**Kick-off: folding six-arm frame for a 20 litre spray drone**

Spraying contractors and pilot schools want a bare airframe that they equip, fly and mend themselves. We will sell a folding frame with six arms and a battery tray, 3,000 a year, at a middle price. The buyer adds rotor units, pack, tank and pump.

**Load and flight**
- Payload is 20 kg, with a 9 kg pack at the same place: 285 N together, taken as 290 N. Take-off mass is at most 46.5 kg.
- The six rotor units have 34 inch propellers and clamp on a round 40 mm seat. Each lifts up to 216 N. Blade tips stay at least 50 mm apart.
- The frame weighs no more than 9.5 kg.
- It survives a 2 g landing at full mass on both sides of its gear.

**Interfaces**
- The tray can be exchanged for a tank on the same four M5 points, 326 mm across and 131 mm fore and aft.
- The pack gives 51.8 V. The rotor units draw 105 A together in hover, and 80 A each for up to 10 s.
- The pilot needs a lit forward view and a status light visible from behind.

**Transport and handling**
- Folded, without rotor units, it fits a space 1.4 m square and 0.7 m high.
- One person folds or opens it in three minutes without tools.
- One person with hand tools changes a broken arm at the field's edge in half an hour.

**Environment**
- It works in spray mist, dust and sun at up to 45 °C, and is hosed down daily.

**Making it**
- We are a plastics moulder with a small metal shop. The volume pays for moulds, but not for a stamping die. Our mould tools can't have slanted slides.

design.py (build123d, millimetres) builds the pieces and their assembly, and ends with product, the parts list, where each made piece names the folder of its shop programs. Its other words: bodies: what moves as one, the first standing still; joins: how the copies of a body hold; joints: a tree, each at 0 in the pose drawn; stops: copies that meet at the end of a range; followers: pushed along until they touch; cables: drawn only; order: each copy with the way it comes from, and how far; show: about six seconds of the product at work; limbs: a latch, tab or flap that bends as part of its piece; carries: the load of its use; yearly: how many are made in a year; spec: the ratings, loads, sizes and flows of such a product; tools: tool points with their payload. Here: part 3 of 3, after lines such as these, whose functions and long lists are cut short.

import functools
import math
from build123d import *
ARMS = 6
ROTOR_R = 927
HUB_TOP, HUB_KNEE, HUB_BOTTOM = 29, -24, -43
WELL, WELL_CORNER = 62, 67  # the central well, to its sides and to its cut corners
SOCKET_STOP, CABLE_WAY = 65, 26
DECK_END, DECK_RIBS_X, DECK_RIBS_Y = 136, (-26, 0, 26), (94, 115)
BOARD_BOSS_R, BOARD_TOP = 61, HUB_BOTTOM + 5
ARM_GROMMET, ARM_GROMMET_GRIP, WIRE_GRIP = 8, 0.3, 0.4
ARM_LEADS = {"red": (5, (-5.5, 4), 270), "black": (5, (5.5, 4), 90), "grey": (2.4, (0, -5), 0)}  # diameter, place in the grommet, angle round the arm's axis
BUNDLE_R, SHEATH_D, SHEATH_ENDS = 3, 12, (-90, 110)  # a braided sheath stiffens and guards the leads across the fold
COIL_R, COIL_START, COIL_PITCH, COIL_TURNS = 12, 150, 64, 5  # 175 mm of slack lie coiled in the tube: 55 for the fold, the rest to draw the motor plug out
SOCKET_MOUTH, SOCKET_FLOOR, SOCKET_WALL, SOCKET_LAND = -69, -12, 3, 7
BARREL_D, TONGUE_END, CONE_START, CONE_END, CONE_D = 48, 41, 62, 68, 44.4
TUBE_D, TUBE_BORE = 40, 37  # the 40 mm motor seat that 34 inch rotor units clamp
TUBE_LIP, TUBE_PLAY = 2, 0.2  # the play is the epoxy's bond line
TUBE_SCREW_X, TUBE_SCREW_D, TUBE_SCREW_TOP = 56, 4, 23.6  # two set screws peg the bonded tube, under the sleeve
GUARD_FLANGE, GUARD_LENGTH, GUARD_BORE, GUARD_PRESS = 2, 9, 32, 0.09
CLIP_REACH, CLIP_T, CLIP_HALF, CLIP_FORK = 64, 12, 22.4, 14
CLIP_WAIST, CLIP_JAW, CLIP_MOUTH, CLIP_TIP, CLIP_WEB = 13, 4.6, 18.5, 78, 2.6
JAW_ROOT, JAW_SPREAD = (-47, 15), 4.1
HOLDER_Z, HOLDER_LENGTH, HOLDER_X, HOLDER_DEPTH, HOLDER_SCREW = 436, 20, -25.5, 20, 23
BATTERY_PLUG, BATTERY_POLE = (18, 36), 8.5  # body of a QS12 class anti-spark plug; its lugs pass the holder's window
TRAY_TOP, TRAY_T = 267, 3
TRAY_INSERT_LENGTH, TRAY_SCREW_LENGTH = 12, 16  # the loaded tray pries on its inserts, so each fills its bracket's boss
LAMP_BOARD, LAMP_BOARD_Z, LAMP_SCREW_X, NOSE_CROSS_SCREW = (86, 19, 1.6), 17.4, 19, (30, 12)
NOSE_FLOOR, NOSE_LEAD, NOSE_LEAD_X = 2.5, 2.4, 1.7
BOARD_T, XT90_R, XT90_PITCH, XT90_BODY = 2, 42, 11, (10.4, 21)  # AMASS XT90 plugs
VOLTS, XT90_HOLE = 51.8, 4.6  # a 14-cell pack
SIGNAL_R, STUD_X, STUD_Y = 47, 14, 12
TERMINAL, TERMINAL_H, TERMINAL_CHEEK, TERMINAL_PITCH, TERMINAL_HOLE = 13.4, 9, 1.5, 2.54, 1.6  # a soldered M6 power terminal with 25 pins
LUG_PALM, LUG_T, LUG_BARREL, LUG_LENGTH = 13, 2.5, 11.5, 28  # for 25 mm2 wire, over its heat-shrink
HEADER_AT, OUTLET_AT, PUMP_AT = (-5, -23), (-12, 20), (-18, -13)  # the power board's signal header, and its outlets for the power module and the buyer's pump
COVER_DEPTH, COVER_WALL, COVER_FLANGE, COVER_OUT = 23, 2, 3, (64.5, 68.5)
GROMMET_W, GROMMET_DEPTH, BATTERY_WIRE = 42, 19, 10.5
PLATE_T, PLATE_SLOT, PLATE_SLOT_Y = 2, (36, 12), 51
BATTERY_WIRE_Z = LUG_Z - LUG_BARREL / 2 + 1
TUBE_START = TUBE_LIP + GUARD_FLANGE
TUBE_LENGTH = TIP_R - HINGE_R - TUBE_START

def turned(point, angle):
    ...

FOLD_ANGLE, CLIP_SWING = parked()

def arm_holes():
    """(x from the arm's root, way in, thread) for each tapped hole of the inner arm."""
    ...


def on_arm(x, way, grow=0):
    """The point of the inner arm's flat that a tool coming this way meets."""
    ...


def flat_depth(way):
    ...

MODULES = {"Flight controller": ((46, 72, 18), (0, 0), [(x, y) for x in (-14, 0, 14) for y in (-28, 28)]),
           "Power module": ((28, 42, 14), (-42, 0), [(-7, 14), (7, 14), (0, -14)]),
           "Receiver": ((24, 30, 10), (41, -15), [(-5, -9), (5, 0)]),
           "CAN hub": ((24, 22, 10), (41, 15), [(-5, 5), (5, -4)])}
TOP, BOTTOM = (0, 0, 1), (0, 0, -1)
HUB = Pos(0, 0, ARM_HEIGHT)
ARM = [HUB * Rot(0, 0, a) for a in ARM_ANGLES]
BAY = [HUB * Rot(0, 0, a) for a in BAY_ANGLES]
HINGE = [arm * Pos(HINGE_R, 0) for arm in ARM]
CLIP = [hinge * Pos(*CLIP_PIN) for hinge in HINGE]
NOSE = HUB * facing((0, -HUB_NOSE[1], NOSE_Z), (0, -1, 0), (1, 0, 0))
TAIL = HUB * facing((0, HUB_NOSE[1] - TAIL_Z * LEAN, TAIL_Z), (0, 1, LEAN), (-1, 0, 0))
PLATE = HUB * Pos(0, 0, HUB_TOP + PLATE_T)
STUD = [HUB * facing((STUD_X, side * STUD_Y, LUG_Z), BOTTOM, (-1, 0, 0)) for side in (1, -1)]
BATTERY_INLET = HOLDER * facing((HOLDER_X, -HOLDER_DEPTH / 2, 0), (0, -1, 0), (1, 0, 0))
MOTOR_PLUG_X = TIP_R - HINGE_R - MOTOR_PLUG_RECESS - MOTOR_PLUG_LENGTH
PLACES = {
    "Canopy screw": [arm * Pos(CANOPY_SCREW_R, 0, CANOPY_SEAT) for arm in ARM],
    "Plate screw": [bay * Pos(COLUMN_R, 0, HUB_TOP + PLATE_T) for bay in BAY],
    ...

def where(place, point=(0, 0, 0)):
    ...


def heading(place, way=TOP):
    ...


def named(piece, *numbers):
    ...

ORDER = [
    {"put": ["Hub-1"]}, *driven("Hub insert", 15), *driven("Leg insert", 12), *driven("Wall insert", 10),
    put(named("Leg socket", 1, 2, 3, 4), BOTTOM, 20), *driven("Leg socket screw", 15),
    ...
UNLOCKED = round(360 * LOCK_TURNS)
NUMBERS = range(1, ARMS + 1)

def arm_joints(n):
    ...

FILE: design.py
def all_arms(joint, value):
    return {f"{joint} {n}": value for n in NUMBERS}


def cable(d, colour, *stops):
    """Each stop: (place, point, direction), and the body if it isn't the frame."""
    return {"d": d, "finish": f"{colour} rubber", "through": [[body[0] if body else "frame", where(place, at), heading(place, way)] for place, at, way, *body in stops]}


def arm_cables(n):
    arm, hinge, body, out = ARM[n - 1], HINGE[n - 1], f"arm {n}", (1, 0, 0)
    across = lambda y, z: [(hinge, (x, y, z), out) for x in (SHEATH_ENDS[0], SOCKET_FLOOR - 2)] + [(hinge, (x, y, z), out, body) for x in (TUBE_START + GUARD_LENGTH, SHEATH_ENDS[1])]
    leads = [{**cable(SHEATH_D, "black", *across(0, 0)), "finish": "black fabric"}]
    for colour, (d, (y, z), angle) in ARM_LEADS.items():
        if colour == "grey":
            start, end = [(BAY[n - 1], (SIGNAL_R, 0, BOARD_TOP + 7), TOP), (arm, (XT90_R + 4, 15, -10), (0.2, -0.9, 0.4))], 0
        else:
            start, end = [(arm, (XT90_R, y, BOARD_TOP + 25), TOP), (arm, (XT90_R + 5, y, z - 5), (1, 0, 1))], math.copysign(XT90_PITCH / 2, y)
        root = [(arm, (x, y, z), out) for x in (WELL - 1, SOCKET_STOP + ARM_GROMMET + 1)]
        bundle = turned((BUNDLE_R, 0), angle)
        coil = [(hinge, (COIL_START + k * COIL_PITCH / 4, *turned((COIL_R, 0), angle + 90 * k)), (COIL_PITCH / math.tau, *turned((0, COIL_R), angle + 90 * k)), body)
                for k in range(4 * COIL_TURNS + 1)]
        leads.append(cable(d, colour, *start, *root, *across(*bundle), *coil, (hinge, (MOTOR_PLUG_X, 0, end), out, body)))
    return leads


def port(name, k):
    size, (x, y), sockets = MODULES[name]
    return (PLATE, (x + sockets[k][0], y + sockets[k][1], size[2] - 4))


def jumper(start, end, rise):
    (place, a), (_, b) = start, end
    middle = ((a[0] + b[0]) / 2, (a[1] + b[1]) / 2, max(a[2], b[2]) + rise)
    return cable(2, "grey", (place, a, TOP), (place, middle, (b[0] - a[0], b[1] - a[1], 0)), (place, b, BOTTOM))


CABLES = [
    *(lead for n in NUMBERS for lead in arm_cables(n)),
    *(cable(BATTERY_WIRE, colour, (stud, (LUG_LENGTH, 0, LUG_BARREL / 2 - 1), (1, 0, 0)), (HUB, (-COVER_OUT[0] - 3, side * STUD_Y, BATTERY_WIRE_Z), (-1, 0, 0)),
            (HUB, (-104 - 2 * side, side * STUD_Y - 2, -80 + 6 * side), (-0.4, 0.2, -1)), (BATTERY_INLET, (0, side * BATTERY_POLE, -HOLDER_DEPTH), TOP))
      for stud, side, colour in zip(STUD, (1, -1), ("red", "black"))),
    cable(3.5, "red", (HUB, (*OUTLET_AT, BOARD_TOP + 10), TOP), (PLATE, (-9, PLATE_SLOT_Y, 0), TOP), (PLATE, (-30, 36, 28), (-1, -1, 0)), (*port("Power module", 0), BOTTOM)),
    cable(3.5, "grey", (HUB, (*HEADER_AT, BOARD_TOP + 7), TOP), (PLATE, (0, -PLATE_SLOT_Y, 0), TOP), (PLATE, (0, -39, 30), (0, 1, 0)), (*port("Flight controller", 2), BOTTOM)),
    jumper(port("Power module", 1), port("Flight controller", 1), 14), jumper(port("Receiver", 0), port("Flight controller", 4), 14), jumper(port("CAN hub", 0), port("Flight controller", 5), 14),
    *(cable(NOSE_LEAD, "black", (*start, TOP), (PLATE, via, (via[0] * -0.01, sign, 0)), (HUB, (x, sign * (DECK_END - 14), HUB_TOP + 8), (0, sign, -0.15)),
            (HUB, (x, sign * (DECK_END + 13), 23), (0, sign * 0.4, -1)), *((end, (x, 0, z), TOP) for z in depths))
      for start, via, sign, end, x, depths in ((port("Power module", 2), (-36, -38, 26), -1, NOSE, -NOSE_LEAD_X, (-5, LAMP_BOARD_Z - 5)),
                                               (port("Receiver", 1), (40, -38, 24), -1, NOSE, NOSE_LEAD_X, (-5, LAMP_BOARD_Z - 5)),
                                               (port("Flight controller", 3), (0, 46, 29), 1, TAIL, 0, (-7,)))),
]

NYLON = {"material": "PA6-GF30", "finish": "#303032 plastic"}
ANODISED = {"material": "aluminium 6061-T6", "finish": "#38383b anodised"}


def made(name, kind, **more):
    return {name: {"folder": name.lower().replace(" ", "_"), **kind, **more}}


def standard(size, *names, finish="stainless steel"):
    return {name: {"bought": size, "finish": finish} for name in names}


def unit(name, what, material, finish, grams, **more):
    return {name: {"bought": what, "material": material, "finish": finish, "grams": grams, **more}}

def thread(male, d, pitch, start, end):
    return {"male": male, "d": d, "pitch": pitch, "from": [round(v, 2) for v in start], "to": [round(v, 2) for v in end]}


product = {
    "name": "Six-arm folding spray drone frame",
    "yearly": 3000,
    "pieces": {
        **made("Hub", NYLON),
        **made("Canopy", {"material": "ASA", "finish": "#3558e6 plastic"}),
        **made("Canopy gasket", {"material": "foam", "finish": "black rubber"}),
        **made("Controller plate", {"material": "phenolic laminate", "finish": "black plastic"}),
        **made("Power board", {"material": "FR4"}),
        **made("Board cover", NYLON),
        **made("Cover gasket", {"material": "foam", "finish": "black rubber"}),
        **made("Lead grommet", {"material": "rubber EPDM", "finish": "black rubber"}),
        **made("Nose base", {"material": "ASA", "finish": "#303032 plastic"}),
        **made("Nose grommet", {"material": "rubber EPDM", "finish": "black rubber"}),
        **made("Nose housing", {"material": "ASA", "finish": "#303032 plastic"}),
        **made("Lamp board", {"material": "FR4"}),
        **made("Lamp lens", {"material": "PC", "finish": "clear"}),
        **made("Tail lamp cover", {"material": "PC", "finish": "clear"}),
        **made("Root seal", {"material": "rubber EPDM", "finish": "black rubber"}),
        **made("Root cap", NYLON),
        **made("Inner arm", ANODISED, threads=[thread(False, d, {3: 0.5, 4: 0.7}[d], on_arm(x, way), on_arm(x, way, -flat_depth(way))) for x, way, d in arm_holes()]),
        **made("Arm grommet", {"material": "rubber EPDM", "finish": "black rubber"}),
        **made("Inner hinge half", NYLON),
        **made("Lead hole plug", {"material": "rubber EPDM", "finish": "black rubber"}),
        **made("Pivot bush", {"material": "brass C360", "finish": "brass"}),
        **made("Outer hinge half", NYLON, threads=[thread(False, TUBE_SCREW_D, 0.7, *((TUBE_SCREW_X, side * d / 2, 0) for d in (BARREL_D, TUBE_D + TUBE_PLAY))) for side in (1, -1)]),
        **made("Lead guard", {"material": "HDPE", "finish": "black plastic"}),
        **made("Lock sleeve", NYLON),
        **made("Parking clip", NYLON),
        **made("Leg socket", NYLON),
        **made("Leg", ANODISED),
        **made("Tray bracket", NYLON),
        **made("Plug holder", NYLON),
        **made("Tee", NYLON),
        **made("Skid", ANODISED),
        **made("Skid sleeve", {"material": "foam", "finish": "#2c2c2e rubber"}),
        **made("Tray", ANODISED, finish="#48484a anodised"),
        **unit("Outer tube", f"roll-wrapped twill carbon fibre tube {TUBE_D} x {TUBE_BORE} x {TUBE_LENGTH}, cross-drilled {TUBE_SCREW_D + 0.1}", "carbon fibre", "#333335 plastic", 162),
        **unit("Skid plug", "finned round tube plug 18 x 1.5", "HDPE", "black plastic", 1.6),
        **unit("Battery strap", "hook-and-loop battery strap, 20 mm webbing", "fabric", "#38383a plastic", 16),
        **unit("Flight controller", "crop-spraying flight controller, 5 V 3 W", "aluminium", "dark grey paint", 90),
        **unit("Power module", "fused power module, 20 to 65 V in, 5 V 3 A and 12 V 2 A out", "aluminium", "dark grey paint", 40),
        **unit("Receiver", "2.4 GHz radio receiver and video transmitter with built-in aerials, 5 V 2 W", "ABS", "black plastic", 14),
        **unit("CAN hub", "CAN hub, 5 V", "ABS", "black plastic", 10),
        **unit("Camera", "14 mm board camera with lens, 12 V 1 W", "ABS", "black plastic", 5),
        **unit("Status lamp", "8 mm RGB status lamp, 5 V 0.3 W", "PC", "white plastic", 1),
        **unit("Motor socket", "XT90 board socket, 90 A", "PA6", "yellow plastic", 8),
        **unit("Arm lead plug", "XT90 cable plug, 90 A", "PA6", "yellow plastic", 7),
        **unit("Motor plug", "XT90 cable socket, 90 A, with signal pins", "PA6", "black plastic", 8),
        **unit("Battery plug", "QS12 class anti-spark panel plug, 250 A, 500 A for 10 s", "PA6", "black plastic", 42),
        **unit("Cable lug", "ring terminal 25 mm2, M6, with heat-shrink over its barrel", "copper, tinned", "tin", 10),
        **unit("Power terminal", "M6 power terminal with 25 solder pins and anti-twist cheeks, 250 A, 500 A for 10 s", "brass, tinned", "tin", 16,
               threads=[thread(False, 6, 1, (0, 0, TERMINAL_H), (0, 0, 1))]),
        **standard("ISO7380 M3x8", "Hinge screw", "Canopy screw", "Plate screw", "Board screw", "Cover screw"),
        **standard("ISO7380 M3x6", "Wall screw"),
        **standard("ISO4762 M4x40", "Clip screw"),
        **standard(f"ISO7380 M5x{TRAY_SCREW_LENGTH}", "Tray screw"),
        **standard("ISO7380 M6x65", "Pivot bolt"),
        **standard("ISO4762 M3x14", "Clamp screw"),
        **standard("ISO4762 M3x20", "Neck screw"),
        **standard("ISO4762 M4x10", "Root screw", "Leg socket screw"),
        **standard("ISO4762 M6x10", "Stud bolt"),
        **standard("ISO4026 M4x6", "Tube screw"),
        **standard("TAPPING 2.2x6.5", "Nose screw"),
        **standard("TAPPING 2.9x9.5", "Inlet screw"),
        **standard("ISO10511 M3", "Clamp nut"),
        **standard("ISO10511 M4", "Clip nut"),
        **standard("ISO7040 M6", "Pivot nut"),
        **standard("DIN137 M6", "Stud washer"),
        **standard("INSERT M3x5", "Hub insert", finish="brass"),
        **standard("INSERT M3x3", "Wall insert", finish="brass"),
        **standard("INSERT M4x6", "Leg insert", finish="brass"),
        **standard(f"INSERT M5x{TRAY_INSERT_LENGTH}", "Tray insert", finish="brass"),
    },
    "bodies": {
        "frame": ["Hub-1"],
        **{f"arm {n}": [f"Outer hinge half-{n}", f"Outer tube-{n}", f"Lead guard-{n}", f"Motor plug-{n}", *named("Tube screw", 2 * n - 1, 2 * n)] for n in NUMBERS},
        **{f"sleeve {n}": [f"Lock sleeve-{n}"] for n in NUMBERS},
        **{f"cap {n}": [f"Root cap-{n}"] for n in NUMBERS},
        **{f"clip {n}": [f"Parking clip-{n}", f"Clip screw-{n}", f"Clip nut-{n}"] for n in NUMBERS},
    },
    "joins": [
        # Inserts are knurled and melted in
        *([f"{piece}-{n + 1}", "Hub-1", "press"] for piece in ("Hub insert", "Wall insert", "Leg insert") for n in range(len(PLACES[piece]))),
        *([f"Tray insert-{n}", f"Tray bracket-{n}", "press"] for n in (1, 2, 3, 4)),
        *([f"{piece}-{n}", f"Inner hinge half-{(n + 1) // 2}", "press"] for piece in ("Pivot bush", "Lead hole plug") for n in range(1, 2 * ARMS + 1)),
        *([f"Arm grommet-{n}", f"Inner arm-{n}", "press"] for n in NUMBERS),
        *([f"Lead guard-{n}", f"Outer tube-{n}", "press"] for n in NUMBERS),
        *([f"Outer tube-{n}", f"Outer hinge half-{n}", "glue"] for n in NUMBERS),  # epoxy on abraded faces fills the seat, and beds both set screws
        *([f"Tube screw-{n}", f"Outer tube-{(n + 1) // 2}", "glue"] for n in range(1, 2 * ARMS + 1)),
        *([f"Motor socket-{n}", "Power board-1", "solder"] for n in NUMBERS),
        *([f"Arm lead plug-{n}", f"Motor socket-{n}", "press"] for n in NUMBERS),  # plugged in by hand and held by its sprung contacts
        *([f"{piece}-{n}", f"Leg-{n}", "clamp"] for piece in ("Leg socket", "Tray bracket", "Tee") for n in (1, 2, 3, 4)),
        *([f"{piece}-{n}", f"Skid-{(n + 1) // 2}", how] for piece, how in (("Tee", "clamp"), ("Skid sleeve", "press"), ("Skid plug", "press")) for n in (1, 2, 3, 4)),
        *([f"{name}-1", "Controller plate-1", "glue"] for name in MODULES),  # stuck on with thin double-sided tape
        *([f"Power terminal-{n}", "Power board-1", "solder"] for n in (1, 2)),
        # A bead of sealant shuts the nose's windows and seam, and holds the tail's window.
        *([name, "Nose housing-1", "glue"] for name in ("Lamp lens-1", "Lamp lens-2", "Camera-1", "Nose base-1")), ["Tail lamp cover-1", "Hub-1", "glue"],
        ["Nose grommet-1", "Nose base-1", "press"],
        ["Plug holder-1", "Leg-3", "clamp"], ["Camera-1", "Lamp board-1", "solder"],
        ["Battery strap-1", "Tray-1", "tie"],  # threaded through two slots and closed on its own hooks
    ],
    "joints": [joint for n in NUMBERS for joint in arm_joints(n)],
    "stops": [stop for n in NUMBERS for stop in (
        {"joint": f"fold {n}", "at": 0, "between": [f"Outer hinge half-{n}", f"Inner hinge half-{n}"]},
        {"joint": f"fold {n}", "at": FOLD_ANGLE, "between": [f"Outer tube-{n}", f"Parking clip-{n % ARMS + 1}"]},
        {"joint": f"lock {n}", "at": 0, "between": [f"Lock sleeve-{n}", f"Outer hinge half-{n}"]},
        {"joint": f"cap {n}", "at": 0, "between": [f"Root cap-{n}", "Hub-1"]},
        *({"joint": f"clip {n}", "at": at, "between": [f"Parking clip-{n}", f"Inner hinge half-{n}"]} for at in (0, CLIP_SWING)))],
    "limbs": [{"name": f"{jaw} jaw {n}", "of": f"Parking clip-{n}", "box": [[-CLIP_TIP - 1, -CLIP_T, min(side * 6, side * 30)], [JAW_ROOT[0], CLIP_T, max(side * 6, side * 30)]],
               "at": where(CLIP[n - 1], (JAW_ROOT[0], 0, side * JAW_ROOT[1])), "axis": heading(CLIP[n - 1], (0, side, 0)), "range": [0, JAW_SPREAD]} for n in NUMBERS for jaw, side in (("upper", 1), ("lower", -1))],
    "followers": [{"joint": f"{jaw} jaw {n % ARMS + 1}", "between": [f"{jaw} jaw {n % ARMS + 1}", f"Outer tube-{n}"], "toward": -1} for n in NUMBERS for jaw in ("upper", "lower")],
    # Battery rail: a 14-cell pack on the tray, 51.8 V (58.8 V full), through the anti-spark plug and two 25 mm2 silicone wires to the power board's soldered terminals.
    #   It takes 105 A in hover and bears 250 A (1.8 times hover thrust) for good. All six rotors' 480 A warm the wires by 1.8 K a second, and are borne for 10 s.
    #   The rail has no fuse, since one that blew would drop the aircraft: pack and rotor units bring their own protection, and the power module is fused.
    #   Each arm: XT90 socket, two 6 mm2 wires and a signal lead to the plug behind the motor seat, for an 80 A rotor unit that the buyer fits.
    #   At both ends of an arm's lead, red lies on the XT90's square pole and black on the pole with the cut corners.
    #   Pump outlet: XT30 behind a 10 A fuse. The buyer's pump, flow meter and radars take the free sockets of flight controller and CAN hub, and the grommet's spare ways.
    # 5 V rail, 3 A: power module to flight controller, and from it to receiver, CAN hub and status lamp; a ribbon takes the six motor signals to the board.
    # 12 V rail, 2 A: power module to the lamp board, for both lamps and the camera, which sends it down.
    # There is no stop button: the motors are disarmed by radio, and pulling the battery plug isolates everything.
    "cables": CABLES,
    "order": ORDER,
    "show": [
        {"move": all_arms("lock", UNLOCKED), "seconds": 1},
        {"move": all_arms("clip", CLIP_SWING), "seconds": 0.5},
        {"move": all_arms("fold", FOLD_ANGLE), "seconds": 1.8},
        {"move": all_arms("fold", 0), "seconds": 1.8},
        {"move": {**all_arms("clip", 0), **all_arms("lock", 0)}, "seconds": 1},
        {"light": True, "seconds": 0.5},
    ],
    "tools": [{"on": "Tray-1", "at": [0, 0, TRAY_TOP], "payload_kg": 20}],
    "carries": [{"on": ["Tray-1"], "newtons": 290}],  # the payload and a 9 kg pack
    "spec": {
        "grams": 8250,
        "volts": VOLTS,
        # A rotor unit's peak thrust, on a side arm and on a slanted one; the other four are alike. In hover it is 76 N.
        "loads": [{"on": f"Outer tube-{n}", "newtons": 216, "way": TOP, "at": where(ARM[n - 1], (ROTOR_R, 0, 0))} for n in (1, 2)],
    },
}
